**Background**

Golf clubs struggle to find staff for early-morning fairway mowing. They want a ride-on gang reel mower that works unattended on a planned route, and that a greenkeeper can still drive. The autonomy equipment is an add-on set that must unbolt for repair or exchange. Clubs have diesel and mains power on site.

**Goals**
- Mow at least 2.2 m in one pass, leaving no uncut strips. No single reel may cut wider than 650 mm, or it scalps the mounds.
- Set the cut anywhere from 8 to 18 mm. At 8 km/h, successive clips are at most 8 mm apart.
- Follow hollows 80 mm deep.
- Climb 1 in 6 while mowing, with a 120 kg driver.
- Travel at 14 km/h or more between fairways.
- Mow for eight hours without refilling or recharging.
- Turn round inside an 8 m circle.
- Hold a planned line within 50 mm.

**Constraints**
- Ready to mow, without driver: at most 1,600 kg.
- Must fit a storage bay 4 m long, 3.2 m wide and 3 m high.
- Stop from full speed within 4 m. It must stop when it touches a person ahead or behind, when anyone at either side or in the seat presses a stop control, and when its software hangs.
- Roll-over protection, which the add-on set may not drill or weld; lap belt anchorages to ISO 3776.
- 12 V electrics, sealed to IP66 because machines are hosed down. Ambient and engine-bay temperatures run from -20 to 70 °C.
- 50 machines a year. This is a premium product, but tooling must pay back at that volume.
- The maker is a vehicle fabricator with cutting, forming, machining, welding and coating, and has suppliers for plastics, castings, heat treatment, grinding, hydraulics and electronics.

# The design

**1. What the work demands**

I take 1,441 kg with fluids plus a 120 kg driver: 15.3 kN. Rolling drag is assumed at 8%.

- Climbing 1 in 6 takes 2.52 + 1.21 = 3.73 kN. At 8 km/h that is 8.3 kW.
- Five reels at an estimated 8 N·m and 1,800 rpm take 5 × 1.5 = 7.5 kW.
- With 70% hydraulic efficiency and 2 kW for fan and alternator, the engine gives (8.3 + 7.5) / 0.7 + 2 = 25 kW. A 27.5 kW diesel covers it by a tenth on these estimates, but not every drive at its peak at once. What it gives in air of 70 °C is to be worked out.

**2. Diesel and oil, not cells**

On the flat, eight hours of 10.2 kW useful work at 85% efficiency is 96 kWh, or 640 kg of cells at 150 Wh/kg. Even without the engine group of about 200 kg, that breaks the mass limit. Electric reels on a diesel machine lose too: 1.5 kW at 12 V is 126 A per reel. Hydraulic motors are small, reversible for backlapping, and survive a jam behind a relief valve.

**3. Five reels in two rows**

Three reels at the 650 mm limit with 60 mm overlaps cut only 1,830 mm. Four would do, but in staggered rows they leave the machine lopsided. Five reels of 559 mm at 495 mm pitch are symmetrical.

Three run ahead of the front wheels and two between the axles. A second row behind the hood would bring the length to about 4 m with no clearance left.

The arms swing in arcs, so on the turf the outer reels stand at 978 mm from the centre line instead of 990. The cut is 2 × (978 + 279.5) = 2,515 mm, and the smallest overlap is 61 mm.

**4. Drive in front, steer behind**

The front tyres stand 33 mm from the tanks. Steered 30°, a 660 × 350 tyre would sweep about 140 mm further inward and take most of the tanks' depth. So the front wheels drive and the rear wheels steer.

- **Drive:** one 400 cm³ orbital motor per wheel, without gearing. The climb needs 3.73 kN × 0.33 m / 2 = 615 N·m each; the motors are rated at 800. The pump's 105 l/min turns both at 131 rpm at most, which is 16 km/h; less the motors' leakage of 6 l/min, it is 15.4. They are fed in parallel, so they act as a differential.
- **Steering:** a 40/25 cylinder turns the right knuckle and a tie rod the left. The shortest lever, at the retracted lock, is 79 mm: 766 mm² × 18 MPa × 0.079 m = 1.09 kN·m, against about 7.65 kN × 0.6 × 0.165 m = 0.76 kN·m to scrub the rear tyres at standstill, with half the weight on them and the wheels 165 mm outside their kingpins.
- **Autonomy:** a hollow-shaft motor on the column turns the same orbital valve as the driver's wheel.
- **Rear axle:** it rocks 10° each way, so all four tyres stay down.

**5. Frame**

Two folded S235 channels, 140 deep and 5 thick, stand 760 apart outside. With the whole load at mid-wheelbase and 2 g, each rail sees 15.3 kN × 1.52 m / 4 = 5.8 kN·m. That is about 117 MPa at the 70 mm hose hole, half of S235's yield; fatigue at the welds is to be worked out. Two 8 mm axle plates, boxed by webs, carry the wheel motors.

**6. Letting each unit follow the ground**

Each L-shaped arm is bent from 40 × 40 × 4 S355 tube. Its 230 mm leg carries up to about 68 kg: a cutting unit with its carrier, yoke and bumper. At 3 g that twists the long leg with 460 N·m, a shear of 44 MPa, and bends it at the cylinder's lug with 240 N·m, 38 MPa: about 85 MPa together, against a yield of 355. The lug's weld needs a fatigue sum too.

A 32/20 cylinder pulls the arm up. Its worst lever, on a fully raised outer arm, is 78 mm: 490 mm² × 18 MPa × 0.078 m = 0.69 kN·m, against about 0.27 kN·m of weight. In float the arm drops 29°, which puts the reels at least 102 mm below level turf. The yoke rolls 28.9° and the carrier in it yaws 17° each way, and the unit pitches through 12°.

**7. A reel that stays true to its knife**

- Eleven blades at 1,800 rpm make 330 clips a second: 6.7 mm apart at 8 km/h. Nine blades would give 8.2 mm.
- Blades, spiders and tube are welded and hardened as one. Both steps distort the reel, so the tips keep 0.3 mm of stock and are spin-ground on the reel's own journals to 178 mm.
- Side plates of 20 mm aluminium are dowelled and bolted to two cross bars. The knife setting therefore survives when the unit leaves its carrier.
- An M10 adjuster with 72 clicks a turn moves the knife edge about 0.02 mm a click.
- Slotted roller brackets move 7.5 mm each way about a 13 mm cut: 5.5 to 20.5 mm.
- The three front motors run in series. At 20 N·m each they need 3 × 73 = 220 bar, inside their 250 bar port rating.

**8. Seeing and stopping**

Two GNSS antennas 1,395 mm apart give heading. At 2.6 m up, 1° of roll shifts them 45 mm, so the computer includes an inertial unit.

The rack clamps to the roll bar, which is not drilled above its feet. One brace on the right stops it nodding.

Three stop buttons, four safety edges and the controller's watchdog hold a two-channel relay. When it drops, reels and fuel are cut and a damped spring returns the pump to neutral in 1.5 s. From 16 km/h that is 0.3 g and 3.3 m. The wheel brakes bite only afterwards, so the rear wheels stay down.

**9. Making fifty a year**

- **Frame, arms, brackets, rack:** laser-cut, sawn, folded or bent, and mostly welded and powder coated. Pivot bores are reamed after welding, which pulls them out of line.
- **Hubs, pins, journals, roller ends:** turned.
- **Hood:** ASA, vacuum formed over one mould, with 3° draft. It is fixed at one screw a side and slides at the others. Over 580 mm and 50 K it outgrows the steel by 2.4 mm; the holes allow 2.5, which leaves nothing for their own tolerance, so they must become slots.
- **Fuel tank and console:** rotomoulded HDPE with 5 mm walls and rounded corners.
- **Oil tank:** 3 mm S235 sheet, folded, welded and coated outside. HDPE sags from about 80 °C, and in air of 70 °C the oil need be only 10 K warmer to reach that; steel keeps its shape. The tank weighs about 25.5 kg where HDPE would weigh 4.9. With steel spigots and drain, that adds 21 kg.
- **Both tanks:** the front bolt tunnels are slots, for the tolerance of mould and weld and for growth.
- **Column boot:** printed PA12, too few for a mould.
- **Bought:** engine, pumps, motors, cylinders, valves, wheels, seat, bearings, sensors, relay.

**10. Hoses and leads**

Reel hoses start at bulkheads on the frame and hang in loops long enough for lift, roll and yaw. Case drains have their own line to the tank. Leads to the seat deck loop along its hinge. Five fused feeds total 43 A, against a 60 A alternator.

**11. Assembly and service**

1. Weld and coat the frame; fit wheel motors, rear axle and roll bar.
2. Lower in the engine with its drive shaft; add cooling, control box, battery, manifolds and pumps.
3. Pin on arms and cylinders; hang the finished cutting units.
4. Fit tanks, bumper, hood, seat deck and column.
5. Clamp on the pre-wired rack, then fit the wheels.

The hood opens 80°. The seat deck tips 78° and uncovers battery, valves and pumps.

**12. Check against the brief**

| Target | Verdict |
|---|---|
| Cut 2.2 m, no uncut strips | Met running straight: 2,515 mm, 61 mm overlap. The middle reels run 1,480 mm behind, so on side slopes the steering must keep the crab under 2.4°; to be tested |
| Reel up to 650 mm | Met: 559 |
| Cut 8 to 18 mm | Met: 5.5 to 20.5 |
| Clip up to 8 mm | Met: 6.7 |
| Hollows 80 mm | Depth met: 102. Following the sides isn't shown: at 80 a middle unit has 28.9 − 25.7 = 3.2° of roll left one way |
| 1 in 6 with driver | Torque met; grip to be tested: the front wheels need 3.73 / 7.65 = 0.49, and more as weight shifts back. If dewy turf gives less, the rear wheels must drive too |
| 14 km/h | Met: 15.4 |
| Eight hours | Met on the flat, by estimate: (10.2 / 0.7 + 2) kW × 0.26 kg/kWh / 0.84 kg/l = 5.1 l/h, so 53 l, less about 5 below the outlets, lasts 9 h |
| 8 m circle | Met by geometry as drawn: about 7.1 m; to be worked out again with the wider touch edges |
| Line within 50 mm | To be tested |
| 1,600 kg | Met by estimate: 1,441, which leaves 159 kg for the parts that the model still lacks (section 13) |
| Bay 4 × 3.2 × 3 m | Met: 3.55 × 2.85 × 2.60 |
| Stop in 4 m | 3.3 m worked, plus reaction, for which 0.15 s is left; to be tested. The front wheels need a grip of (4.6 − 1.2) / 7.65 = 0.44; descents are to be worked out |
| Stop on touch | Missed over the full width |
| Stop controls, software fault | Met by the circuit; to be tested |
| Roll-over protection, belt | Add-on rule met; strength to be tested |
| Can still be driven; add-on set unbolts | Met by layout: with the set fitted, wheel and pedals work; rack, control box, steering motor and bumpers are clamped or bolted. With the control box or steering motor off, the machine can't be driven until the part is exchanged; whether the buyer accepts that is still to be asked |
| 12 V | Met |
| IP66, -20 to 70 °C | Missed at 70 °C by the computer: its base reaches 70 + 17 = 87 °C, and its limit is 85. The rest to be tested; the steel oil tank stands the hot oil |
| Cost at 50 a year | Not costed; the moulds' payback is to be worked out before release |

Trade-offs, and what four of them still require:
- The front edges leave gaps of up to 346 mm, and the rear edge covers only the middle 644 mm. Cameras and lidar must cover the rest, and at speed they must act before contact anyway. Touch edges must therefore cover the machine's whole width at both ends, the rear ones stepped forward at the outer units: straight across the tail they would need a circle of 2 × √((0.44 + 1.52 + 1.425)² + 2.265²) = 8.1 m, from kingpin, wheelbase at 45° lock, half width and tail. How the edges pass one another while the units roll and yaw is to be worked out. Safety-rated scanners ahead and behind must open the stop relay early enough for the 3.3 m stop; their height and range are to be worked out too.
- With parallel wheel motors, one slipping wheel takes the oil. On a descent the other then stops braking too, so the loop needs a flow divider that works both ways and still lets the wheels differ in a turn; its pressure loss is to be worked out.
- At the bottom of its float a unit has no roll left one way. The yokes need more room at the arms' legs; how much depends on the hollows' slopes and is to be worked out.
- HDPE softens in hot oil, and a tank of it would depend on the cooler. The steel oil tank doesn't, but costs 21 kg.
- Control box and floor pan shed 4.7 W/K, which leaves the computer 2 K too hot in air of 70 °C. It needs fins under the pan that raise this to at least 4.7 × 17 / 15 = 5.3 W/K; their size is to be worked out.
- The rack is braced on one side only; its shake is to be tested.

**13. Not yet safe around people or on descents, nor fit for 70 °C**

The model that follows still has the short edges, no safety scanners, no flow divider and no fins under the computer. All four hold up its release, as do the open points of the sections above.

design.py (build123d, millimetres) builds the pieces and their assembly, and ends with product, the parts list, where each made piece names the folder of its shop programs. Its other words: bodies: what moves as one, the first standing still; joins: how the copies of a body hold; joints: a tree, each at 0 in the pose drawn; stops: copies that meet at the end of a range; loops: pins that close a linkage; couples: gears, screws, belts and cables; rolls: how it runs on the floor; springs: their two ends; cables: drawn only; order: each copy with the way it comes from, and how far; show: about six seconds of the product at work; along: threaded on before the wire is fixed; carries: the load of its use; yearly: how many are made in a year; spec: the ratings, loads, sizes and flows of such a product; drives: what moves each axis; tolerances: datums, sizes and fits that matter, by piece. Part 1 of 6:

FILE: design.py
"""Autonomous retrofit fairway reel mower: five gangs, diesel-hydraulic, rear steering.

x forward, y to the driver's left, z up; the origin is on the ground under the front axle.
Frame plates are sketched in the machine's own side or front view, about their mid-thickness.
"""

import functools
import math

from build123d import *


X, Y, Z = Vector(1, 0, 0), Vector(0, 1, 0), Vector(0, 0, 1)
SIDES = (-1, 1)  # right, left
CUT = Mode.SUBTRACT
PITCH = {3: 0.5, 4: 0.7, 5: 0.8, 6: 1, 8: 1.25, 10: 1.5, 12: 1.75, 16: 2, 20: 2.5}  # ISO coarse threads
GREASE = 6  # thread of the grease nipples
CLEAR = {3: 3.4, 4: 4.5, 5: 5.5, 6: 6.6, 8: 9, 10: 11, 12: 13.5, 16: 17.5}
CENTRE_HOLE = 3  # deep
CUP_FIT, RING_FIT, JOURNAL_FIT, STUB_FIT = 0.04, 0.01, 0.01, 0.005  # interference of a taper cup and a ball bearing in their seats, and of a bearing on a reel's journal and a roller's stub
RIVET_HOLE, RIVET_HEAD = 7, 1  # M5 rivet nuts
ACROSS_FLATS = {6: 10, 8: 13, 10: 16, 12: 18, 16: 24, 20: 30}
SAE_A, SAE_B = (82.55, 6.35, 9, 31.8), (101.6, 9.5, 13, 41.2)  # SAE J744: pilot and its length, teeth of the 16/32 spline, length of the shaft
SPLINE_MODULE, SPLINE_BORE = 25.4 / 16, {9: 13, 13: 19.5}


def sin(a):
    return math.sin(math.radians(a))


def cos(a):
    return math.cos(math.radians(a))


def tan(a):
    return math.tan(math.radians(a))


def ring(count, diameter, start=0):
    """Points evenly spaced on a circle."""
    return [(diameter / 2 * cos(start + 360 * k / count), diameter / 2 * sin(start + 360 * k / count)) for k in range(count)]


def grid(us, vs):
    return [(u, v) for u in us for v in vs]


def both(*values):
    return [s * v for v in values for s in SIDES]


# Wheels
WHEELBASE = 1520
FRONT_TYRE_D, FRONT_TYRE_W, FRONT_RIM_D, FRONT_WHEEL_Y, FRONT_DISC_Y = 660, 350, 375, 775, 832
REAR_TYRE_D, REAR_TYRE_W, REAR_RIM_D, REAR_WHEEL_Y, REAR_DISC_Y = 500, 250, 320, 605, 665
FRONT_AXLE_Z, REAR_AXLE_Z = FRONT_TYRE_D / 2, REAR_TYRE_D / 2
WHEEL_BOLTS, HUB_PILOT, HUB_FLANGE, DISC_T = ring(5, 114.3, 90), 72, 145, 6  # five on 4.5 inch

# Main frame
RAIL_Y, RAIL_LOW, RAIL_TOP, RAIL_T, RAIL_FLANGE, RAIL_REAR = 380, 575, 715, 5, 60, -1590
RAIL_MID, WEB_Y, FLANGE_Y = (RAIL_LOW + RAIL_TOP) / 2, RAIL_Y - RAIL_T, RAIL_Y - 35
CROSS, CROSS_WALL, FRONT_CROSS_Y = 80, 4, 570
PAN_X, PAN_Y, PAN_T = (-500, 390), 365, 4
PAN_TOP = RAIL_LOW + RAIL_T + PAN_T
AXLE_PLATE_X, MOTOR_PLATE_Y, MOTOR_PLATE_T, WHEEL_MOTOR_BOLTS = 95, 570, 16, grid(both(62), both(62))
AXLE_PLATE_T, AXLE_WEB_L, AXLE_WEB_Y, AXLE_END_H, AXLE_NECK_R = 8, 175, RAIL_Y - 12, 95, 80
TAIL_Y, TAIL_T, REAR_BUMPER_BOLTS, REAR_BUMPER_BAR = 321, 8, [(-1614, 660), (-1650, 628)], (-2200, 432)
FLOOR_T, FLOOR_REAR, FLOOR_SLOPE, NOSE_X, NOSE_TOP, NOSE_LOW, CHEEK_T = 5, 110, 23, 800, 868, 790, 8

# Lift arms and swivels, from the arm's pivot
UNIT_PITCH_Y, ARM_SPAN, ARM_REACH, ARM_ABOVE_REEL, ARM_DROP = 495, 440, 230, 230, 200
FRONT_UNIT, MIDDLE_UNIT = (670, 200), (-810, 210)  # x and z of the reels, part lifted
FRONT_CROSS = (FRONT_UNIT[0] - ARM_REACH, FRONT_UNIT[1] + ARM_ABOVE_REEL + ARM_DROP)
MIDDLE_CROSS = (MIDDLE_UNIT[0] + ARM_REACH, MIDDLE_UNIT[1] + ARM_ABOVE_REEL + ARM_DROP)
RAIL_FRONT, PIVOT_Y = FRONT_CROSS[0] - CROSS / 2, UNIT_PITCH_Y - ARM_SPAN
ARM, ARM_WALL, ARM_CORNER, ARM_BEND = 40, 4, 6, 100
BLOCK, BLOCK_L, ROLL_BLOCK_W, PIN, BUSH_OD = 48, 76, 72, 25, 28
PIVOT_PLATE_T, SWIVEL_L, SPINDLE_COLLAR = 8, 80, 8
ANCHOR_Z, LUG, LUG_T, CYLINDER_PIN, FORK_W = 100, (320, 45), 10, 16, 30
LIFT_RAMS = {"Outer": (248, 125), "Inner": (303, 70)}  # closed length and stroke: each cylinder ends its arm's travel
PIN_HEADS, PIN_HEAD_H, PIN_KEEPER = {16: (24, 19), 25: (35, 30), 40: (54, 46)}, 8, (30, 6)  # head and its flats, by the pin; the keeper's width and thickness
LIFT_LOW, LIFT_HIGH = -29, {"outer": 45, "centre": 12, "middle": 12}  # the units float down to 100 under level turf
ROLL_STOP, YAW_STOP, FINGER_T = 28.9, 17, 12  # where the yoke meets the arm's leg, and its finger the carrier's fork
# Each gang: number, kind, reel (x, z), its y, the way its arm reaches out (y) and along (x), and the motor's side
GANGS = [(1, "centre", FRONT_UNIT, 0, -1, 1, -1), (2, "middle", MIDDLE_UNIT, UNIT_PITCH_Y, 1, -1, 1), (3, "middle", MIDDLE_UNIT, -UNIT_PITCH_Y, -1, -1, -1),
         (4, "outer", FRONT_UNIT, 2 * UNIT_PITCH_Y, 1, 1, 1), (5, "outer", FRONT_UNIT, -2 * UNIT_PITCH_Y, -1, 1, -1)]

# Cutting unit, from the middle of the reel
REEL_R, REEL_L, BLADES, BLADE_T, BLADE_ROOT, BLADE_TWIST = 89, 559, 11, 4, 62, 65
BLADE_STOCK = 0.3  # on the tips, for the spin grinder
SPIDER_D, SPIDER_T, SPIDER_Y = 152, 4, (-261, -87, 87, 261)
REEL_TUBE_D, REEL_TUBE_WALL, REEL_TUBE_L, REEL_SOCKET = 42, 5, 540, 19
PLATE_Y, PLATE_T, REEL_BEARING = 285, 20, (25, 52, 15)
PLATE_OUT, REEL_SEAT = PLATE_Y + PLATE_T, REEL_BEARING[1]  # the outer rings slide, so that the cross bars don't load the bearings
MOTOR_BOLTS, ADAPTER = [(x, 0) for x in both(53.2)], (136, 12)  # SAE A spacing; the motor adapter's diameter and thickness
BAR, BAR_X, BAR_Z, SHIELD_T, SHIELD_BOLT_Y, SPRING_ROD_Y, ADJUSTER_Y = 25, 70, 95, 2, 220, 130, 175
BAR_W, FRAME_BOLT_X, DOWEL = 40, 52, (12, 27, 8)  # the dowel sleeve's diameter and length, and its seat in the bar
KNIFE_TOP, KNIFE_T, KNIFE_X, KNIFE_BEVEL, KNIFE_LAND = -86, 4.8, (-120, -24.6), 15, 1.5
KNIFE_SCREWS = [(-95, y) for y in both(50, 150, 250)]
BEDBAR_X, BEDBAR_T, BEDBAR_ARM_T, BEDBAR_PIVOT, ADJUSTER_X, ADJUSTER_T = (-125, -70), 19, 10, (-115, -5), -130, 8
BEDBAR_Y, WAVE_WASHER = PLATE_Y - 0.5, (43.5, 51.6, 0.6, 2.4)  # bore, outside, sheet and working height
ROLLER_D, ROLLER_BORE, ROLLER_L, ROLLER_X, ROLLER_Z, ROLLER_BEARING = 76, 58, 544, 210, -61, (17, 35, 10)
CAP_SEAT, CAP_SEAT_L, CAP_COLLAR, ROLLER_SEAL, STUB_FLATS = 60, 22, 11, (22, 7), (19, 12)  # the seal's shaft and width; the flats' size and length
GROOVES, GROOVE_PITCH, GROOVE_W, GROOVE_DEPTH = 21, 24, 10, 4.5
BRACKET_X, BRACKET_T, BRACKET_BOLT_Z, BRACKET_TOP, EAR_TOP = 160, 6, (15, 50), 94, 70
BRACKET_BOLT_X, JACK_X, JACK_Y = 154, 168, PLATE_Y + PLATE_T / 2
CARRIER, CARRIER_Z, CARRIER_Y, CARRIER_T, HANGER_D, HANGER_L = (60, 40), 150, 317, 8, 18, 21
POST_FOOT, YAW_FORK_T = 30, 8
NOSE_DOWN, PITCH_TRAVEL, SPRING_SEAT_Z, SPRING_LUG_T = 4, 12, 166, 6
TURF_SPRING, KNIFE_SPRING = (20, 2.5, 70), (20, 3.5, -BAR_X - BAR / 2 - ADJUSTER_X)  # outside, wire, fitted length
BUMPER_BAR, BUMPER_AT, BUMPER_BOLTS, BUMPER_T, EDGE_BOLT_Y, EDGE_LEAD_Y, EDGE_SLEEVE = (70, 25), (550, 165), [(x, 163) for x in both(52)], 6, 220, 290, 85

# Rear axle, from the middle of its pivot
ROCK_Z, ROCK_STOP, AXLE_STOP_Y, AXLE_STOP, HANGER_T = 385, 10, 280, 40, 10
AXLE, AXLE_BLOCK_L, KINGPIN, KINGPIN_Y, KNUCKLE_H, STEER_ARM_T = 60, 75, 40, 440, 70, 12
AXLE_WALL, AXLE_BUSH_OD, STEER_PIN, STEER_EYE_W, STUB_SPIGOT = 6, 44, 25, 25, (25, 8)
TIE_ARM, RAM_ARM, RAM_BASE_Y, STEER_CLOSED, STEER_STROKE = (130, 30), (-110, 10), 45, 412, 145
STEER_ARM_LOW = REAR_AXLE_Z - KNUCKLE_H / 2 - STEER_ARM_T
TIE_D, ROD_END_L, ROD_END_W, INNER_LOCK = 20, 77, 25, 45
HUB_L, CUP_BACKS, TAPER = 90, (-65, -25), (30, 62, 17.25)
SENSOR_FOOT_Y, SENSOR_Z, SENSOR_H, MAGNET_H, KINGPIN_THREAD = (335, 360), 431, 26, 6, 32

# Roll bar and rack
POST, POST_WALL, FOOT_T, POST_BEND, HOOP_BEND = (80, 50), 4, 12, 240, 150
POST_Y = RAIL_Y + FOOT_T + POST[1] / 2
POST_PATH = [(-580, 580), (-580, 876), (-735, 1490), (-496, 2305)]
POST_LEAN = math.degrees(math.atan2(POST_PATH[3][0] - POST_PATH[2][0], POST_PATH[3][1] - POST_PATH[2][1]))
FOOT_BOLT_X, FOOT_BOLT_Z, NUT_PLATE = (-645, -445, -335), both(38), (40, 112, 16)
FOOT_BOLTS = grid(FOOT_BOLT_X, FOOT_BOLT_Z)
CLAMP, CLAMP_BOLT, CLAMP_DOWN, SADDLE_Y, TIES_DOWN = (140, 60, 12), 52, 390, 230, (240, 600)
RACK_X, RACK_Y, RACK_LOW, RACK_RAIL, RACK_SLEEVE = (-1090, 300), 300, 2390, (40, 80), 17
RACK_TOP, RACK_IN = RACK_LOW + RACK_RAIL[1], RACK_Y - RACK_RAIL[0]
RACK_BOLTS, BRACE_TOP, BRACE_D, BRACE_TAB, BRACE_CAP_T, TAB_T = [(-320, 2415), (-240, 2415)], (145, 2430), 30, 100, 4, 6
TRAY, TRAY_T, HANGER_BOLT_Y, TRAY_OUTER_Y, TRAY_HOLE, TRAY_HOLE_Y = (100, 45), 3, 78, 205, 25, 140
TRAYS_UP = {"rear antenna": -1110, "modem": -724, "lidar": 285}
TRAYS_DOWN = {"rear camera": -890, "side camera": -110, "front camera": 150}
TRAY_LEADS = [("rear antenna", 1), ("lidar", 1), ("lidar", -1), ("modem", -1)]  # the holes that leads pass
CAMERA_W, CAMERA_DROP, CAMERA_TILT, ANTENNA_POST_H, LIDAR_H = 90, 165, (-8, -28), 55, 55
UNC = (15.875, 2.309)  # 5/8-11 antenna thread

# Hood
HOOD_LOW, HOOD_Y, HOOD_DRAFT, HOOD_WALL, HOOD_REAR, HOOD_FRONT, HOOD_LEAN, HOOD_NOSE = 810, 384, 3, 4, -1748, -590, 22, 40
HOOD_CREASE, HOOD_CROWN = (1198, 1238, 1155), (1268, 1392, 1386)  # tail, pull and nose of each curve
BAND_T, BAND_LOW, BAND_FRONT, SCREEN_FRONT, SCREEN_LOW, SCREEN_TOP, SCREEN_REAR, SCREEN_LEAN = 2, 720, -625, -1597, 580, 1210, -1836, 6.5
BAND_SCREWS, SCREEN_SCREWS = [(-700, 845), (-1000, 845), (-1280, 832), (-1520, 824)], [(-1625, 900), (-1625, 1150)]
HOOD_SLEEVE, HOOD_FIXED_X, HOOD_HOLES = (9, 24, 1.5), -1280, (9.2, 14)  # the hood is located at one screw a side and slides on the others' sleeves
HOOD_PIVOT, HOOD_STAY, HOOD_OPEN = (-1780, 620), 60, 80
LATCH_AT, LATCH_REACH, LATCH_HEX, HOOK_T, KEEPER, KEEPER_DOWN, BUFFER_X = (-665, 775), 17, 10, 4, 8, 33, -645
STOP_BOX_X, STOP_BOX_BOLTS = -1517, both(58)

# Tanks, seat, console, steering column
TANKS = {-1: (-125, 90, 910, 742, 30), 1: (-300, -150, 810, 698, 8)}  # tail, crest, top, underside of the fender, slope of its back
TANK_FRONT, TANK_LOW, TANK_STEP, TANK_OUT, TANK_WALL, OIL_TANK_T = 378, 480, 565, 860, 5, 3
TANK_SEAT = TANK_STEP + 3  # the washers seat on the sleeves, and hold the tank through rubber
TANK_BOLT_X, FILLER, FILLER_SCREW, TANK_PORTS, SPIGOT_L = (-40, 290), (235, 640), 40, [(170, 530), (230, 530), (300, 540)], 30
TUNNEL, TUNNEL_SLOT, TANK_DRAIN, RETURN_PIPE = 26, 14, (200, 480), 150  # the front tunnel is a slot, for the tank's tolerance and growth
SPIGOTS, TANK_SPIGOTS = {"Fuel": 16, "Drain": 16, "Return": 25, "Suction": 40}, {-1: ("Suction", "Return", "Drain"), 1: ("Fuel", "Fuel")}  # their holes; the oil tank's small one takes the case drains
GASKET_T, GASKET_SET = 2, 1.6  # flat gaskets are squeezed by a fifth
SEAT_BASE_X, SEAT_BASE_L, SEAT_BASE_TOP, SEAT_BASE_T, BASE_BOLT_X = -220, 640, 875, 5, both(250)
SEAT_X, SEAT_BOLTS, SEAT_Y, SLIDE_Y, SLIDE_BOLTS = -190, grid(both(190), both(130)), 244, 160, [(-130, 222), (145, 222)]
DECK_TOP, DECK_STOP, DECK_HOLE, DECK_WAY = SEAT_BASE_TOP + SEAT_BASE_T, (-170, 295), 36, (-95, -288)
DECK_REAR, DECK_AXIS, DECK_OPEN, DECK_HINGE_X, DECK_HINGE_BOLTS = -528, (-RAIL_Y - 10, DECK_TOP + 8), 78, (-470, -190), grid(both(26), [-38])
DECK_LOCK, LOCK_PIN, LOCK_THREAD, LOCK_PLATE, LOCK_TRAVEL = (-400, 840), 12, 20, (60, 10), 14
BELT_ANCHOR = (-112, 295)  # on the seat's pan
CONSOLE_Y, CONSOLE_TOP, CONSOLE_WALL, CONSOLE_PLATE_T, CONSOLE_WAY = (-401, -251), 1395, 5, 6, -45
CONSOLE_OUTLINE = [(-278, CONSOLE_TOP, 25), (-255, 1235, 40), (-130, 1190, 70), (40, 1187, 150), (175, 1245, 70), (300, 1440, 25), (215, 1500, 25), (136, CONSOLE_TOP, 20)]
CONSOLE_PANEL, PANEL_RISE = [(-238, 1352, 14), (-224, 1254, 20), (-122, 1219, 40), (8, 1217, 16), (42, 1352, 14)], 5
CONSOLE_MID, CONSOLE_SCREWS, CONSOLE_BOLTS = sum(CONSOLE_Y) / 2, grid((-200, -40), (1260, 1340)), [(x, 1105) for x in (-220, -150, -80)]
PAD_X, PAD_SCREW, JOYSTICK_X, PANEL_SCREW, DISPLAY_AT, DISPLAY_SLOPE = -145, 70, 75, 32, (172, 1442.85), 53.04
COLUMN_AT, COLUMN_LEAN, COLUMN_L, COLUMN_D, TOWER, TOWER_CAP_T, COLUMN_FLANGE_T = (572, 945), 13, 490, 50, 150, 8, 8
COLUMN_BOLTS, STEER_HEX, STEER_MOTOR_H, WHEEL_HUB_Z, WHEEL_HUB_H, WHEEL_SOCKET = ring(4, 82, 45), 19, 62, 570, 28, 20
STAY_X, STAY_D, STAY_TOP, BOOT_SCREW_Z, COLUMN_LEAD_X, COLUMN_CLIP_Z = -62, 16, 265, -24, 100, 400
LAMP_Y, WORK_LAMP_Y, LAMP_BOLT_Z, LAMP_BOLT_Y, LAMP_REACH, LAMP_RISE, LAMP_BRACKET_T = 215, 310, 820, both(15), 38, (27, 92), 6
PEDAL_UP, PEDAL_Y, PEDAL_BOLT = 285, both(195), 45  # from the foot of the sloping floor

# Engine bay and hydraulics
CRANK_Z, FAN_Z, FLYWHEEL_X, BELT_X, CRANK_PULLEY_R, FAN_PULLEY_R, BELT = 780, 965, -785, -1400, 60, 50, (12, 8)
ALTERNATOR, ALTERNATOR_PULLEY_R, EARTH_X = (184, 925), 30, -1385
CAN_AT, CAN_X, SHIELD_POSTS, SHIELD_Z = (243, 1160), (-1350, -1050), (-1300, -1100), 1250  # the exhaust filter and its heat shield
TAIL_PIPE_L, TAIL_PIPE_DIP, ENGINE_INLET, INLET_D = 115, 15, (-1160, -130), 50
ENGINE_FEET, ENGINE_BEARER_Z, ENGINE_MOUNT_H, ENGINE_FOOT_T, ENGINE_TOP = grid((-1290, -900), both(255)), 660, 50, 12, 1080
DISC, DISC_PLAIN, DISC_TAPPED = (110, 30), ring(3, 80), ring(3, 80, 60)  # flexible discs: every other hole is tapped
DRIVE_SHAFT, DRIVE_FLANGE_T, PUMP_HUB, PUMP_SOCKET = (40, 5, 55), 10, (95, 16), 28  # tube, wall and length; the hub's length and flange
PUMP_HUB_X = FLYWHEEL_X + 2 * (DISC[1] + DRIVE_FLANGE_T) + DRIVE_SHAFT[2]
GUIDE_X, GUIDE_BAR, GUIDE_BEND, GUIDE_Y, GUIDE_Z = (-780, -1180), (3, 20), 6, (332, 364, 288, 351), (772, 734.5)  # hose guides on the rails
CLIP_X, CLIP_Y, CLIP_H, CLIP_HOLE = (-90, 72), -55, 21, 6.5  # the front harness's clips on the pan
PUMP_X, PUMP_PLATE_T, PUMP_PILOT, PUMP_BOLT_Y, PUMP_L, GEAR_PUMP_L = -540, 12, SAE_B[0], 73, 230, 220  # SAE B flange
DRIVE_PORT_X, DRIVE_PORTS = -340, grid((78, 110), (812, 844))
CORE_X, COOLER_X, SHROUD_X, GUARD_BOLTS = (-1590, -1520), -1614, -1424, grid([205], both(90))
RADIATOR_BOLT_X, CLEANER_BOLTS, FILTER_BOLTS = (-1560, -1500), [(-1005, y) for y in both(60)], [(x, 145) for x in (-1270, -1130)]
BATTERY, BATTERY_AT, STRAP_BOLT, BATTERY_TRAY_T, BATTERY_PAD = (260, 175, 190), (-320, 215), 155, 3, 4
BOX, BOX_AT, BOX_WALL, BOX_BOLTS = (330, 190, 100), (-305, -210), 4, grid(both(177), both(70))
LID_SCREWS, BOARD, BOARD_X, BOARD_HOLES, BOARD_Z, COMPUTER_X, COMPUTER_SCREWS = grid(both(157), both(87)), (150, 130, 1.6), 70, grid(both(69), both(59)), 14, -82, grid(both(61), (-66, 12))
COMPUTER_Y, COMPUTER_Z, COMPUTER_H, RELAY, RELAY_AT, RELAY_SCREWS = (-78, 24), 12, 42, (112, 42, 28), (-82, 54), [(x, 0) for x in both(61)]
END_SOCKETS = {"console": (1, -40), "seat": (1, -10), "trunk": (-1, -40)}  # end wall and y
RUN_LAMP, LID_Z = (BOARD_X - 21, -1), BOX[2] + GASKET_SET
SWASH_X, SWASH_HEX, SWASH_ANGLE = PUMP_X + 120, 14, 18
GLAND_X, GLAND_Z, ACTUATOR_BOLTS = range(-140, 141, 35), 62, [(SWASH_X + x, CRANK_Z) for x in both(62)]
MANIFOLD, MANIFOLD_AT, MANIFOLD_BOLTS, RISER_Y = (140, 130, 90), [(0, y) for y in both(215)], [(x, 0) for x in both(55)], 92
POST_CLAMP_BOLT = (21, 9, 9)  # on the power module's jaw, from the foot of the plus post
TERMINALS, JUNCTION, JUNCTION_AT = [(x, 58) for x in both(95)], (60, 190, 36), (190, 200)
MOTOR_PORTS, BULKHEAD_PITCH, BULKHEAD_TOP = [(-24, 70, 66), (0, 70, 98), (24, 70, 66)], 32, 60  # the drain lies between the working lines
BULKHEAD_X, FRONT_BULKHEAD, BULKHEAD_BOLT, BULKHEAD_HOLE, BULKHEAD_HEAD = -770, (585, 715), 50, 70, 95
PORT_PITCH, PORT_WINDOW, BULKHEAD_CIRCLE = 30, (88, 120), 36  # room for the hoses' nuts and a spanner

TRAVEL = 100  # usual way in of a piece, in the order of assembly

# Materials and finishes
STEEL, S355, C45, ALUMINIUM = "mild steel S235", "structural steel S355", "steel C45", "aluminium 6061-T6"
RED, BLACK, ZINC, BLACK_PLASTIC = "#b5122e paint", "#17191c paint", "zinc steel", "#1d2024 plastic"

PIECES = {}


def listed(entry):
    """Enters a piece's data in the parts list, under the piece's name."""
    def enter(make):
        name = make.__name__[len("make_"):]
        PIECES[name.replace("_", " ").capitalize()] = entry if "bought" in entry else {"folder": name, **entry}
        return functools.cache(make)
    return enter


def made(material, finish, **more):
    return listed({"material": material, "finish": finish, **more})


def bought(sold_as, material, finish, grams, threads=(), **more):
    return listed({"bought": sold_as, "material": material, "finish": finish, "grams": grams, **({"threads": list(threads)} if threads else {}), **more})


def thread(d, points, way, length, male=False, pitch=None):
    """Thread entries that start at the points and run along way."""
    return [{"male": male, "d": d, "pitch": pitch or PITCH[d], "from": list(Vector(p)), "to": list(Vector(p) + way * length)} for p in points]


def at_z(points, z):
    return [(x, y, z) for x, y in points]


def at_y(points, y):
    return [(x, y, z) for x, z in points]


def aim(point, way, x=None):
    """A place whose own z points along way."""
    return Plane(Vector(point), x_dir=x, z_dir=way).location


# Sketches and features

def rounded(corners):
    """A closed wire through corners (u, v) or (u, v, radius)."""
    ends = []
    for k, corner in enumerate(corners):
        here, before, after = (Vector(c[:2]) for c in (corner, corners[k - 1], corners[(k + 1) % len(corners)]))
        if len(corner) < 3 or not corner[2]:
            ends.append((here, None, here))
            continue
        a, b = (before - here).normalized(), (after - here).normalized()
        half = a.get_angle(b) / 2
        ends.append((here + a * corner[2] / tan(half), here + (a + b).normalized() * corner[2] * (1 / sin(half) - 1), here + b * corner[2] / tan(half)))
    arcs = [Edge.make_three_point_arc(*e) for e in ends if e[1] is not None]
    return Wire(arcs + [Edge.make_line(ends[k - 1][2], e[0]) for k, e in enumerate(ends) if (e[0] - ends[k - 1][2]).length > 1e-6])


def oblong(u0, u1, v0, v1, r=0):
    return [(u0, v0, r), (u1, v0, r), (u1, v1, r), (u0, v1, r)]


def outline(plane, corners, holes=(), slots=(), arcs=()):
    """A plate's sketch. holes: (d, points); slots: (width, from, to); arcs: slots (width, centre, radius, from, to) in degrees."""
    with BuildSketch(plane) as sketch:
        add(Face(rounded(corners)))
        for d, points in holes:
            with Locations(*points):
                Circle(d / 2, mode=CUT)
        for width, a, b in slots:
            SlotCenterPoint((Vector(a) + Vector(b)) / 2, b, width, mode=CUT)
        for width, centre, radius, start, end in arcs:
            SlotArc(Edge.make_circle(radius, Plane(Vector(centre)), start, end), width, mode=CUT)
    return sketch.sketch


def strip(plane, path, t, r):
    """The section of sheet folded along a centre line, with inside radius r."""
    points = [Vector(p) for p in path]
    normals = [Z.cross((b - a).normalized()) for a, b in zip(points, points[1:])]
    flanks = []
    for side in SIDES:
        flank = []
        for k, p in enumerate(points):
            n, m = normals[max(k - 1, 0)], normals[min(k, len(normals) - 1)]
            q = p + (n + m) * (side * t / 2 / (1 + n.dot(m)))
            flank.append((q.X, q.Y, 0 if k in (0, len(normals)) else r if n.cross(m).Z * side > 0 else r + t))
        flanks += flank[::side]
    return outline(plane, flanks)


def box_tube(plane, w, h, wall, r):
    with BuildSketch(plane) as sketch:
        RectangleRounded(w, h, r)
        RectangleRounded(w - 2 * wall, h - 2 * wall, r - wall, mode=CUT)
    return sketch.sketch


def round_tube(plane, d, wall):
    with BuildSketch(plane) as sketch:
        Circle(d / 2)
        Circle(d / 2 - wall, mode=CUT)
    return sketch.sketch


def hexagon(plane, across_flats):
    with BuildSketch(plane) as sketch:
        RegularPolygon(across_flats / 2, 6, major_radius=False)
    return sketch.sketch


def hexagon_end(z, across_flats, length):
    """A shaft's hexagon end, from z downward; its corners are turned off."""
    with BuildSketch(Plane.XY.offset(z)) as sketch:
        RegularPolygon(across_flats / 2, 6, major_radius=False)
        Circle(0.545 * across_flats, mode=Mode.INTERSECT)
    extrude(sketch.sketch, -length)


def spline(teeth, socket=False):
    """Corners of a 16/32 spline, on the shaft or in its socket; the involute flanks are drawn straight"""
    pitch = teeth * SPLINE_MODULE / 2
    flank = [(pitch + up, math.pi * SPLINE_MODULE / 4 + 0.05 * socket - up * tan(25)) for up in (-0.95, 0.8 if socket else 0.55)]
    tooth = [Vector(r, -half) for r, half in flank] + [Vector(r, half) for r, half in flank[::-1]]
    return [tuple(p.rotate(Axis.Z, 360 * k / teeth))[:2] for k in range(teeth) for p in tooth]


def flats(across, z0, z1):
    for side in SIDES:
        block(-across, across, side * across / 2, side * across, z0, z1, mode=CUT)


def turn(profile, mode=Mode.ADD):
    """Revolves a half section (radius, z) about Z."""
    revolve(outline(Plane.XZ, profile), Axis.Z, mode=mode)


def block(x0, x1, y0, y1, z0, z1, r=0, mode=Mode.ADD):
    solid = Solid.make_box(abs(x1 - x0), abs(y1 - y0), abs(z1 - z0), Plane((min(x0, x1), min(y0, y1), min(z0, z1))))
    add(solid.fillet(r, solid.edges()) if r else solid, mode=mode)


def boss(points, way, d, length, r=0, mode=Mode.ADD):
    """Round bosses that start at the points; r rounds their edges."""
    solids = [Solid.make_cylinder(d / 2, length, Plane(Vector(p), z_dir=way)) for p in points]
    add([s.fillet(r, s.edges().filter_by(GeomType.CIRCLE)) if r else s for s in solids], mode=mode)


def drill(points, way, d, depth):
    boss(points, way, d, depth, mode=CUT)


def blind_hole(points, way, d, depth, core, run_out):
    """A blind hole that is tapped or reamed, with its drill's run-out and point under it."""
    r, deep = core / 2, depth + run_out
    hole = Solid.revolve(Plane.XZ * Face(rounded([(0, 0), (d / 2, 0), (d / 2, depth), (r, depth), (r, deep), (0, deep + r / tan(59))])), 360, Axis.Z)
    add([aim(p, way) * hole for p in points], mode=CUT)


def tap_blind(points, way, d, depth):
    blind_hole(points, way, d, depth, d - PITCH[d], 3 * PITCH[d])


def threaded_end(d, z, length):
    """Profile of a threaded end that starts at a shoulder at z, with its relief and centre hole."""
    root, groove = d / 2 - 0.7 * PITCH[d], 2 * PITCH[d]
    return [(root, z), (root, z + groove), (d / 2, z + groove), (d / 2, z + length - d / 2 + root), (root, z + length), (CENTRE_HOLE * tan(30), z + length), (0, z + length - CENTRE_HOLE)]


def pin_shank(d, z0, z1):
    """Profile of a running shank with its lead-in; the clearance comes off the pin."""
    r = d / 2 - 0.03
    return [(r, z0), (r, z1 - 0.6), (r - 0.6, z1)]


def headed_pin(d, length, thread_d, thread_l):
    """A pivot pin whose head bears at z = 0. The head's flats take a spanner, or lie against a keeper."""
    head, across = PIN_HEADS[d]
    with BuildPart() as pin:
        turn([(0, -PIN_HEAD_H), (head / 2 - 1, -PIN_HEAD_H), (head / 2, 1 - PIN_HEAD_H), (head / 2, 0), *pin_shank(d, 0, length), *threaded_end(thread_d, length, thread_l)])
        flats(across, -PIN_HEAD_H, 0)
    return pin.part


def male(d, z, length):
    return thread(d, [(0, 0, z + 2 * PITCH[d])], Z, length - 2 * PITCH[d], male=True)


# Main frame

FLANGE_BOLT_X = [*RADIATOR_BOLT_X, *(SEAT_BASE_X + x for x in BASE_BOLT_X)]
PAN_NUTS = [(BOX_AT[0] + x, BOX_AT[1] + y) for x, y in BOX_BOLTS] + [(BATTERY_AT[0] + x, BATTERY_AT[1]) for x in both(STRAP_BOLT)]


@made(STEEL, RED)
def make_frame_rail():
    h, flange_y = (RAIL_TOP - RAIL_LOW - RAIL_T) / 2, FLANGE_Y - RAIL_Y
    with BuildPart() as rail:
        extrude(strip(Plane.YZ.offset(RAIL_REAR), [(-RAIL_FLANGE, -h), (-RAIL_T / 2, -h), (-RAIL_T / 2, h), (-RAIL_FLANGE, h)], RAIL_T, 6), RAIL_FRONT - RAIL_REAR, dir=X)
        drill(at_y(FOOT_BOLTS, 0), -Y, CLEAR[16], RAIL_T)
        drill([(x, 0, 0) for x in TANK_BOLT_X], -Y, CLEAR[12], RAIL_T)
        drill([(EARTH_X, 0, 0)], -Y, CLEAR[8], RAIL_T)
        drill([(STOP_BOX_X + x, 0, 0) for x in STOP_BOX_BOLTS], -Y, CLEAR[8], RAIL_T)
        drill([(BULKHEAD_X + x, 0, 0) for x in both(BULKHEAD_BOLT)], -Y, CLEAR[8], RAIL_T)
        drill([(BULKHEAD_X, 0, 0)], -Y, BULKHEAD_HOLE, RAIL_T)
        drill([(x, flange_y, -100) for x in FLANGE_BOLT_X], Z, CLEAR[8], 200)
    return rail.part


@made(S355, RED)
def make_nut_plate():  # backs the rail's web behind the roll bar's foot
    wide, high, t = NUT_PLATE
    with BuildPart() as plate:
        extrude(outline(Plane.XY, oblong(*both(wide / 2, high / 2)), [(16, grid([0], FOOT_BOLT_Z))]), t, dir=Z)
    return plate.part


@made(STEEL, RED)
def make_cross_tube():
    with BuildPart() as tube:
        extrude(box_tube(Plane.XZ, CROSS, CROSS, CROSS_WALL, 8), WEB_Y, both=True)
        drill([(0, 150, 0)], -Z, 6.6, CROSS)  # drain
    return tube.part


@made(STEEL, RED)
def make_front_cross_tube():
    with BuildPart() as tube:
        extrude(box_tube(Plane.XZ, CROSS, CROSS, CROSS_WALL, 8), FRONT_CROSS_Y, both=True)
    return tube.part


@made(STEEL, RED)
def make_floor_pan():
    bolts = PAN_NUTS + [(a + x, b + y) for a, b in MANIFOLD_AT for x, y in MANIFOLD_BOLTS]
    slots = [(130, (145, -115), (225, -115))]  # this and the large holes are ways for hoses
    with BuildPart() as pan:
        extrude(outline(Plane.XY, oblong(*PAN_X, -PAN_Y, PAN_Y, 10), [(CLEAR[8], bolts), (CLIP_HOLE, grid(CLIP_X, [CLIP_Y])), (140, [(0, 0)]), (120, [(200, 106)])], slots), PAN_T, dir=Z)
        extrude(outline(Plane(Vector(MANIFOLD_AT[1])), oblong(*both(PORT_WINDOW[0] / 2, PORT_WINDOW[1] / 2), 12)), PAN_T, dir=Z, mode=CUT)
    return pan.part


@made(STEEL, BLACK)
def make_axle_plate():
    low, high = (FRONT_AXLE_Z + z for z in both(AXLE_END_H))
    half = [(250, 400, 60), (400, low, 60), (MOTOR_PLATE_Y, low), (MOTOR_PLATE_Y, high), (AXLE_WEB_Y, high, AXLE_NECK_R), (AXLE_WEB_Y, RAIL_LOW)]
    with BuildPart() as plate:
        extrude(outline(Plane.YZ, half + [(-y, *rest) for y, *rest in half[::-1]], slots=[(70, (-250, 490), (250, 490))]), AXLE_PLATE_T / 2, both=True)
    return plate.part


@made(STEEL, BLACK)
def make_axle_web():  # boxes the axle plates in against the wheels' pull
    with BuildPart() as web:
        extrude(outline(Plane.XY, oblong(*both(AXLE_PLATE_X - AXLE_PLATE_T / 2), -AXLE_WEB_L, 0)), AXLE_PLATE_T, dir=-Z)
    return web.part


@made(STEEL, BLACK)
def make_wheel_motor_plate():
    with BuildPart() as plate:
        extrude(outline(Plane.XY, oblong(-110, 110, -105, 105, 8), [(126, [(0, 0)]), (12, WHEEL_MOTOR_BOLTS)]), MOTOR_PLATE_T, dir=Z)
    return plate.part


@made(STEEL, BLACK)
def make_pivot_plate():
    half = [(90, -32, 30), (90, 130, 40), (70, ARM_DROP + 28, 6)]
    with BuildPart() as plate:
        extrude(outline(Plane.YZ, half + [(-y, *rest) for y, *rest in half[::-1]], [(PIN + 0.1, grid(both(PIVOT_Y), [0])), (CYLINDER_PIN + 0.1, grid(both(PIVOT_Y), [ANCHOR_Z]))]), PIVOT_PLATE_T / 2, both=True)
    return plate.part


KEEPER_L = ANCHOR_Z - (PIN_HEADS[PIN][1] + PIN_HEADS[CYLINDER_PIN][1]) / 2 - 1


@made(STEEL, BLACK)
def make_pin_keeper():  # the flats of the pins' heads lie against its ends
    wide, t = PIN_KEEPER
    with BuildPart() as keeper:
        extrude(outline(Plane.XY, oblong(-wide / 2, wide / 2, 0, KEEPER_L)), t, dir=Z)
    return keeper.part


@made(STEEL, BLACK)
def make_axle_hanger():
    top = RAIL_MID + 28 - ROCK_Z
    with BuildPart() as plate:
        extrude(outline(Plane.YZ, [(-38, -40, 30), (38, -40, 30), (120, top, 6), (-120, top, 6)], [(KINGPIN + 0.1, [(0, 0)])]), HANGER_T / 2, both=True)
    return plate.part


@made(STEEL, BLACK)
def make_axle_stop():
    meets = ROCK_Z + (AXLE_STOP_Y + AXLE_STOP / 2) * tan(ROCK_STOP) - AXLE / 2 / cos(ROCK_STOP)
    with BuildPart() as post:
        extrude(box_tube(Plane.XY, AXLE_STOP, AXLE_STOP, 4, 6), RAIL_MID - CROSS / 2 - meets, dir=-Z)
    return post.part


@made(STEEL, RED)
def make_tail_plate():
    x, z = HOOD_PIVOT
    root = -WHEELBASE - CROSS / 2
    corners = [(root, RAIL_MID - 40), (root, RAIL_MID + 40), (x + 75, z + 84, 20), (x - 14, z + 84, 20), (x - 24, z + 10, 20), (x - 24, z - 24, 20), (x + 110, z - 24, 20)]
    with BuildPart() as plate:
        extrude(outline(Plane.XZ, corners, [(HANGER_D + 0.3, [HOOD_PIVOT]), (8, REAR_BUMPER_BOLTS)], arcs=[(HANGER_D + 0.3, HOOD_PIVOT, HOOD_STAY, -3, HOOD_OPEN)]), TAIL_T / 2, both=True)
    return plate.part


@made(STEEL, RED)
def make_engine_bearer():
    with BuildPart() as bearer:
        extrude(outline(Plane.XZ.offset(35), [(0, 0), (70, 0), (70, 7), (7, 7), (7, 70), (0, 70)]), WEB_Y - ENGINE_FEET[1][1] + 35, dir=Y)
        drill([(35, 0, 0)], Z, CLEAR[10], 7)
    return bearer.part


@made(STEEL, RED)
def make_pump_plate():
    low = MIDDLE_CROSS[1] + CROSS / 2 - CRANK_Z
    with BuildPart() as plate:
        extrude(outline(Plane.YZ, [(-140, low), (140, low), (95, 75, 25), (-95, 75, 25)], [(PUMP_PILOT + 0.4, [(0, 0)]), (12, grid(both(PUMP_BOLT_Y), [0]))]), PUMP_PLATE_T, dir=-X)
    return plate.part


RAMP = Pos(RAIL_FRONT, 0, RAIL_TOP + FLOOR_T / 2) * Rot(0, -FLOOR_SLOPE, 0) * Pos(0, 0, FLOOR_T / 2)  # top face of the sloping floor
COLUMN = Pos(COLUMN_AT[0], 0, COLUMN_AT[1]) * Rot(0, -COLUMN_LEAN, 0)  # top face of the tower's cap
COLUMN_ON_RAMP = Axis(COLUMN).intersect(Plane(RAMP))
COLUMN_LEAD = Axis(COLUMN * Pos(COLUMN_LEAD_X, 0)).intersect(Plane(RAMP))  # where the steering motor's lead passes the floor
TOWER_L = (COLUMN.position - Vector(COLUMN_ON_RAMP)).length


@made(STEEL, RED)
def make_platform_floor():
    z, top, front = RAIL_TOP + FLOOR_T / 2, NOSE_TOP - FLOOR_T / 2, NOSE_X - FLOOR_T / 2
    up = (Vector(COLUMN_ON_RAMP) - RAMP.position).length - 12
    with BuildPart() as floor:
        extrude(strip(Plane.XZ, [(FLOOR_REAR, z), (RAIL_FRONT, z), (RAIL_FRONT + (top - z) / tan(FLOOR_SLOPE), top), (front, top), (front, NOSE_LOW)], FLOOR_T, 5), RAIL_Y, both=True)
        extrude(outline(Plane(RAMP), oblong(up - 48, up + 72, -60, 60, 10)), -FLOOR_T, dir=Plane(RAMP).z_dir, mode=CUT)  # the steering valve's window
        drill([(RAMP * Pos(PEDAL_UP, y + dy)).position for y in PEDAL_Y for dy in both(PEDAL_BOLT)], -Plane(RAMP).z_dir, CLEAR[8], FLOOR_T)
        drill([(RAMP * Pos(JUNCTION_AT[0], JUNCTION_AT[1] + y)).position for y in both(HANGER_BOLT_Y)], -Plane(RAMP).z_dir, CLEAR[8], FLOOR_T)
        drill([(RAMP * Pos(PEDAL_UP, y)).position for y in PEDAL_Y], -Plane(RAMP).z_dir, 16, FLOOR_T)  # leads
        drill([COLUMN_LEAD], -Plane(RAMP).z_dir, DECK_HOLE, FLOOR_T)
        drill([(NOSE_X, y + dy, LAMP_BOLT_Z) for y in (*both(LAMP_Y), WORK_LAMP_Y) for dy in LAMP_BOLT_Y], -X, CLEAR[6], FLOOR_T)
    return floor.part


@made(STEEL, RED)
def make_platform_cheek():
    x0, x1, z0, z1 = RAIL_FRONT, RAIL_FRONT + CROSS, FRONT_CROSS[1] - CROSS / 2, FRONT_CROSS[1] + CROSS / 2
    corners = [(x0, z1), (x0, 750, 6), (750, 900, 90), (NOSE_X + 6, 885, 15), (NOSE_X + 6, NOSE_LOW - 6, 10), (745, NOSE_LOW - 6, 25), (715, 690, 30), (625, 640, 40), (555, 520, 25), (x1 + 14, 516, 10), (x1, z0), (x1, z1)]
    x, z = FRONT_BULKHEAD
    with BuildPart() as cheek:
        extrude(outline(Plane.XZ, corners, [(BULKHEAD_HOLE, [FRONT_BULKHEAD]), (8, [(x, z + dz) for dz in both(BULKHEAD_BOLT)])], [(34, (525, 560), (530, 600)), (30, (475, 705), (515, 715))]), CHEEK_T / 2, both=True)
    return cheek.part


@made(STEEL, RED)
def make_steering_tower():
    with BuildPart() as tower:
        extrude(box_tube(Plane.XY.offset(-TOWER_CAP_T), TOWER, TOWER, 6, 10), TOWER_L + 40, dir=-Z)
        split(bisect_by=Plane(COLUMN.inverse() * RAMP), keep=Keep.TOP)
        drill([(0, -TOWER, BOOT_SCREW_Z)], Y, 6, 2 * TOWER)
    return tower.part


@made(STEEL, RED)
def make_tower_cap():
    with BuildPart() as cap:
        extrude(outline(Plane.XY, oblong(*both(TOWER / 2 - 1, TOWER / 2 - 1), 9), [(45, [(0, 0)]), (CLEAR[10], COLUMN_BOLTS)]), TOWER_CAP_T, dir=-Z)
    return cap.part


@made(STEEL, RED)
def make_tower_gusset():
    foot = TOWER_L - TOWER / 2 * tan(FLOOR_SLOPE - COLUMN_LEAN)
    with BuildPart() as gusset:
        extrude(outline(Plane.XZ, [(TOWER / 2, -foot), (TOWER / 2 + 60, 60 * tan(FLOOR_SLOPE - COLUMN_LEAN) - foot), (TOWER / 2 + 60, -75, 8), (TOWER / 2 + 15, -42, 8), (TOWER / 2, -42)]), 2, both=True)
    return gusset.part


GUIDE_LEVELS = (RAIL_TOP + GUIDE_BAR[0] / 2, *GUIDE_Z)  # foot, top and shelf
GUIDE_PATH = [(0, y, z) for k, z in enumerate(GUIDE_LEVELS) for y in GUIDE_Y[k:k + 2]]


@made(STEEL, RED)
def make_hose_guide():
    with BuildPart() as guide:
        t, wide = GUIDE_BAR
        extrude(strip(Plane.YZ, [p[1:] for p in GUIDE_PATH], t, GUIDE_BEND - t / 2), wide / 2, both=True)
    return guide.part


# Roll bar and sensor rack

HOOP = Pos(POST_PATH[3][0], 0, POST_PATH[3][1]) * Rot(0, POST_LEAN, 0)  # middle of the roll bar's top


@made(S355, BLACK)
def make_roll_bar():
    with BuildPart() as bar:
        with BuildLine():
            FilletPolyline(*at_y(POST_PATH, -POST_Y), *at_y(POST_PATH[::-1], POST_Y), radius=[POST_BEND, POST_BEND, HOOP_BEND, HOOP_BEND, POST_BEND, POST_BEND])
        sweep(box_tube(Plane(at_y(POST_PATH, -POST_Y)[0]), *POST, POST_WALL, 8))
    return bar.part


@made(S355, BLACK)
def make_roll_bar_foot():
    with BuildPart() as foot:
        extrude(outline(Plane.XZ, oblong(-670, -310, -68, 68, 10), [(CLEAR[16], FOOT_BOLTS)]), FOOT_T / 2, both=True)
    return foot.part


@made(S355, BLACK)
def make_clamp_plate():
    with BuildPart() as plate:
        extrude(outline(Plane.XY, oblong(*both(CLAMP[0] / 2, CLAMP[1] / 2), 8), [(CLEAR[10], grid(both(CLAMP_BOLT), [0]))]), CLAMP[2], dir=Z)
    return plate.part


@made(STEEL, BLACK)
def make_rack_gusset():
    rear, front = ((HOOP * Pos(x, 0, POST[1] / 2 + CLAMP[2])).position for x in both(CLAMP[0] / 2 - 6))
    (x0, z), (x1, _) = RACK_BOLTS
    with BuildPart() as gusset:
        extrude(outline(Plane.XZ, [(rear.X, rear.Z), (front.X, front.Z), (x1 + 25, RACK_LOW - 15, 15), (x1 + 25, z + 35, 8), (rear.X + 30, z + 35, 15)], [(CLEAR[10], RACK_BOLTS)]), TAB_T / 2, both=True)
    return gusset.part


@made(STEEL, BLACK)
def make_rack_rail():
    with BuildPart() as rail:
        extrude(box_tube(Plane.YZ.offset(RACK_X[0]), *RACK_RAIL, 2, 4), RACK_X[1] - RACK_X[0], dir=X)
        drill([(x, -RACK_RAIL[0], z - (RACK_LOW + RACK_TOP) / 2) for x, z in (*RACK_BOLTS, BRACE_TOP)], Y, RACK_SLEEVE + 0.2, 2 * RACK_RAIL[0])
    return rail.part


@made(S355, BLACK)
def make_rack_sleeve():  # keeps the bolts from crushing the rail
    with BuildPart() as sleeve:
        extrude(round_tube(Plane.XY, RACK_SLEEVE, (RACK_SLEEVE - CLEAR[10]) / 2), RACK_RAIL[0])
    return sleeve.part


@made(STEEL, BLACK)
def make_rack_tray():
    w, h = (TRAY[0] - TRAY_T) / 2, TRAY[1]
    with BuildPart() as tray:
        extrude(strip(Plane.XZ, [(-w, -h), (-w, -TRAY_T / 2), (w, -TRAY_T / 2), (w, -h)], TRAY_T, 3), RACK_IN, both=True)
        drill([(0, y, 0) for y in (0, *both(TRAY_OUTER_Y))], -Z, CLEAR[10], TRAY_T)
        drill([(0, y, 0) for y in both(HANGER_BOLT_Y)], -Z, CLEAR[8], TRAY_T)
        drill([(0, y, 0) for y in both(TRAY_HOLE_Y)], -Z, TRAY_HOLE, TRAY_T)  # cables and rain
    return tray.part


BRACE_LOW = (HOOP * Pos(CLAMP_BOLT, -POST_Y - POST[1] / 2 - CLAMP[2] - TAB_T / 2, -CLAMP_DOWN)).position
BRACE_HIGH = Vector(BRACE_TOP[0], -RACK_Y - TAB_T / 2, BRACE_TOP[1])
BRACE_WAY = Vector(BRACE_HIGH.X - BRACE_LOW.X, 0, BRACE_HIGH.Z - BRACE_LOW.Z).normalized()
BRACE_RUN = BRACE_HIGH - BRACE_LOW - BRACE_WAY * 2 * BRACE_TAB


@made(STEEL, BLACK)
def make_rack_brace():
    skew = BRACE_RUN.get_angle(BRACE_WAY)
    with BuildPart() as brace:
        extrude(round_tube(Plane.XY.offset(-20), BRACE_D, 2), BRACE_RUN.length + 40, dir=Z)
        for z, keep in ((0, Keep.TOP), (BRACE_RUN.length, Keep.BOTTOM)):
            split(bisect_by=Plane((0, 0, z), z_dir=(-sin(skew), 0, cos(skew))), keep=keep)
    return brace.part


@made(STEEL, BLACK)
def make_brace_tab():
    with BuildPart() as tab:
        extrude(outline(Plane.XY, [(-17, -16, 15), (BRACE_TAB - BRACE_CAP_T, -16), (BRACE_TAB - BRACE_CAP_T, 16), (-17, 16, 15)], [(CLEAR[10], [(0, 0)])]), TAB_T / 2, both=True)
    return tab.part


@made(STEEL, BLACK)
def make_brace_cap():
    with BuildPart() as cap:
        boss([(0, 0, 0)], Z, BRACE_D + 3, BRACE_CAP_T)
    return cap.part


@made(STEEL, BLACK)
def make_camera_hanger():
    foot = HANGER_BOLT_Y - CAMERA_W / 2
    with BuildPart() as hanger:
        extrude(strip(Plane.YZ, [(foot + 16, -1.5), (1.5, -1.5), (1.5, -CAMERA_DROP - 25)], 3, 3), 18, both=True)
        drill([(0, foot, 0)], -Z, CLEAR[8], 3)
        with BuildSketch(Plane.XZ):
            SlotCenterPoint((0, -CAMERA_DROP + 8), (0, -CAMERA_DROP - 4), CLEAR[8])
        extrude(amount=5, both=True, mode=CUT)
    return hanger.part


@made(ALUMINIUM, "black anodised aluminium", threads=thread(UNC[0], [(0, 0, ANTENNA_POST_H + 5)], Z, 13, True, UNC[1]))
def make_antenna_post():
    r, root, h = UNC[0] / 2, 6.3, ANTENNA_POST_H
    with BuildPart() as post:
        turn([(0, 0), (23, 0), (24, 1), (24, h - 1), (23, h), (root, h), (root, h + 5), (r, h + 5), (r, h + 16.4), (root, h + 18), (0, h + 18)])
        tap_blind([(0, 0, 0)], Z, 10, 20)
    return post.part


# Hood

def blend(values, t):
    """A point of the Bezier curve through these control values."""
    while len(values) > 1:
        values = [a + (b - a) * t for a, b in zip(values, values[1:])]
    return values[0]

def hood_point(along, across):
    """The hood's skin. along: 0 at the tail, 1 where the nose begins, 2 on the front face; across: -2 at the foot, -1 at the crease, 0 to 1 over the shoulder to the crown."""
    share, nose = min(along, 1), 90 * max(along - 1, 0)
    crease, crown, inset = blend(HOOD_CREASE, share), blend(HOOD_CROWN, share), HOOD_NOSE * (1 - cos(nose))
    flank, rise = Vector(0, flank_y(crease - 7), crease - 7), Vector(0, -tan(HOOD_DRAFT), 1)
    step = flank + Vector(0, -10, 23)
    high = crown - step.Z
    if across < -1:
        p = flank + rise * ((across + 1) * (flank.Z - HOOD_LOW + 30))
    elif across < 0:
        p = blend([flank, flank + rise * 10, step - Vector(0, -0.17, 0.6) * 12, step], across + 1)
    else:
        p = blend([step, step + Vector(0, -0.17, 0.6) * high, step + Vector(0, -0.24, 0.9) * high, step + Vector(0, -0.45, 0.9) * high, Vector(0, 130, crown), Vector(0, 0, crown)], across)
    y, z = p.Y * (1 - inset / HOOD_Y), p.Z - inset * (p.Z - HOOD_LOW + 30) / (crown - HOOD_LOW + 30)
    x = HOOD_REAR + share * (HOOD_FRONT - HOOD_NOSE - HOOD_REAR) + HOOD_NOSE * sin(nose)
    return Vector(x - share * tan(HOOD_LEAN) * (z - HOOD_LOW), y, z)


@functools.cache
def hood_body(wall):
    """The hood as a solid, wall inside its skin. It runs on past the tail and the foot."""
    def inside(along, across):
        here, back = hood_point(along, across), hood_point(along - 1e-4, across)
        beside = [(hood_point(along, across + e) - here) * e for e in both(1e-4) if across + e <= 1]
        normals = [(here - back).normalized().cross(t.normalized()).normalized() * -1 for t in beside]
        return here - (normals[0] + normals[-1]) * (wall / (1 + normals[0].dot(normals[-1])))

    sections = []
    for along in (-0.06, 0.1, 0.26, 0.42, 0.58, 0.72, 0.83, 0.9, 0.945, 0.975, 0.995, 1.15, 1.33, 1.5, 1.67, 1.83, 2):
        left = [inside(along, across) for across in (-2, *(k / 5 for k in range(-5, 0)), *(k / 10 for k in range(11)))]
        if along < 0:
            left = [Vector(left[-1].X, p.Y, p.Z) for p in left]
        if along == 2:
            left = [p.project_to_plane(Plane(left[-1], z_dir=(cos(HOOD_LEAN), 0, sin(HOOD_LEAN)))) for p in left]
        right = [Vector(p.X, -p.Y, p.Z) for p in left]
        curves, rim = [left[1:7], left[6:] + right[-2:5:-1], right[6:0:-1]], [right[1], right[0], left[0], left[1]]
        sections.append(Wire([*(Edge.make_spline(c, parameters=list(range(len(c)))) for c in curves), *(Edge.make_line(a, b) for a, b in zip(rim, rim[1:]))]))
    return Solid.make_loft(sections)


def flank_y(z):
    """Half width of the hood's drafted flank, and of the sheet that laps it."""
    return HOOD_Y - (z - HOOD_LOW) * tan(HOOD_DRAFT)


def flank_way(side):
    return Vector(0, side * cos(HOOD_DRAFT), sin(HOOD_DRAFT))


def on_flank(side, x, z, out=0):
    return Vector(x, side * flank_y(z), z) + flank_way(side) * out


@made("ASA", "#c0122f plastic")
def make_hood():
    with BuildPart() as hood:
        add(hood_body(0))
        block(HOOD_REAR, 0, -500, 500, HOOD_LOW, 1500, mode=Mode.INTERSECT)
        add(hood_body(HOOD_WALL), mode=CUT)
        for side in SIDES:
            for x, z in BAND_SCREWS + SCREEN_SCREWS:
                drill([on_flank(side, x, z, 2)], -flank_way(side), HOOD_HOLES[x != HOOD_FIXED_X], HOOD_WALL + 4)
    return hood.part


@made(STEEL, BLACK)
def make_hood_band():
    up = lambda z: (z - HOOD_LOW) / cos(HOOD_DRAFT)
    corners = [(SCREEN_FRONT, up(BAND_LOW)), (BAND_FRONT, up(BAND_LOW), 10), (BAND_FRONT, up(880), 10), (-1090, up(878), 2500), (-1460, up(836), 300), (SCREEN_FRONT, up(836))]
    with BuildPart() as band:
        extrude(outline(Plane.XZ, corners, [(CLEAR[6], [(x, up(z)) for x, z in BAND_SCREWS]), (22.3, [(LATCH_AT[0], up(LATCH_AT[1]))])]), BAND_T / 2, both=True)
    return band.part


SCREEN_FACE = Plane((SCREEN_REAR, 0, SCREEN_LOW), x_dir=Y, z_dir=(cos(SCREEN_LEAN), 0, -sin(SCREEN_LEAN)))


@made(STEEL, BLACK)
def make_rear_screen():
    def tub(out, front):
        with BuildPart() as solid:
            extrude(outline(Plane.YZ.offset(front), [(s * (flank_y(z) + out), z) for s, z in ((-1, 500), (1, 500), (1, 1300), (-1, 1300))]), 400, dir=-X)
            split(bisect_by=SCREEN_FACE.offset(BAND_T - out), keep=Keep.TOP)
            fillet([e for e in solid.edges() if e.length > 790 and e.center().X < front - 50 and abs(e.center().Y) > 100], 6 + out)
        return solid.part

    high = (SCREEN_TOP - SCREEN_LOW) / cos(SCREEN_LEAN)
    side_view = [SCREEN_FACE.from_local_coords((0, v, w)) for v, w in ((0, 20), (0, -5), (high, -5), (high, 20))]
    with BuildPart() as screen:
        add(tub(BAND_T, SCREEN_FRONT))
        add(tub(0, SCREEN_FRONT + 10), mode=CUT)
        extrude(outline(Plane.XZ, [*((p.X, p.Z) for p in side_view), (SCREEN_FRONT + 5, side_view[3].Z), (SCREEN_FRONT + 5, side_view[0].Z)]), 500, both=True, mode=Mode.INTERSECT)
        extrude(outline(SCREEN_FACE, [(-352, high - 5), (352, high - 5), (345, high + 42, 30), (0, high + 56, 3000), (-345, high + 42, 30)]), BAND_T, dir=SCREEN_FACE.z_dir)
        with BuildSketch(SCREEN_FACE):
            with Locations((0, high / 2 + 15)):
                with GridLocations(165, 30, 4, 19):
                    SlotOverall(145, 11)  # air inlet
        extrude(amount=BAND_T + 1, both=True, mode=CUT)
        for side in SIDES:
            drill([on_flank(side, x, z, -1) for x, z in SCREEN_SCREWS], flank_way(side), CLEAR[6], BAND_T + 2)
    return screen.part


HINGE_Y = TAIL_Y - TAIL_T / 2 - 1 + HANGER_L


@made(STEEL, BLACK)
def make_hood_hinge_block():
    long = flank_y(HOOD_PIVOT[1]) - HINGE_Y
    with BuildPart() as hinge:
        extrude(outline(Plane.YZ, [(0, -15), (long + 15 * tan(HOOD_DRAFT), -15), (long - 15 * tan(HOOD_DRAFT), 15), (0, 15)]), 45, both=True)
        tap_blind([(x, 0, 0) for x in both(HOOD_STAY / 2)], Y, 10, 22)
    return hinge.part


@made(STEEL, ZINC)
def make_latch_hook():  # hangs under its keeper, so that a pull on the hood can't turn it
    back, lip = -KEEPER / 2 - 2, -KEEPER_DOWN - KEEPER / 2 - 0.5
    corners = [(11, 11, 8), (11, -12, 6), (back, -22, 5), (back, lip, 1), (5, lip, 10), (14, lip - 3, 2), (14, lip - 12, 4), (-18, lip - 12, 10), (-18, -12, 20), (-11, 11, 8)]
    with BuildPart() as hook:
        extrude(outline(Plane.XY, corners), HOOK_T / 2, both=True)
        extrude(hexagon(Plane.XY, LATCH_HEX + 0.3), HOOK_T, both=True, mode=CUT)
    return hook.part


@made(STEEL, RED)
def make_latch_keeper():
    low, high = (LATCH_AT[1] - KEEPER_DOWN + z for z in both(KEEPER / 2))
    with BuildPart() as keeper:
        extrude(outline(Plane.YZ, [(RAIL_Y - 26, RAIL_TOP), (RAIL_Y - 14, RAIL_TOP), (RAIL_Y - 14, low, 1), (RAIL_Y, low, 2), (RAIL_Y, high, 2), (RAIL_Y - 26, high, 5)]), KEEPER / 2, both=True)
    return keeper.part
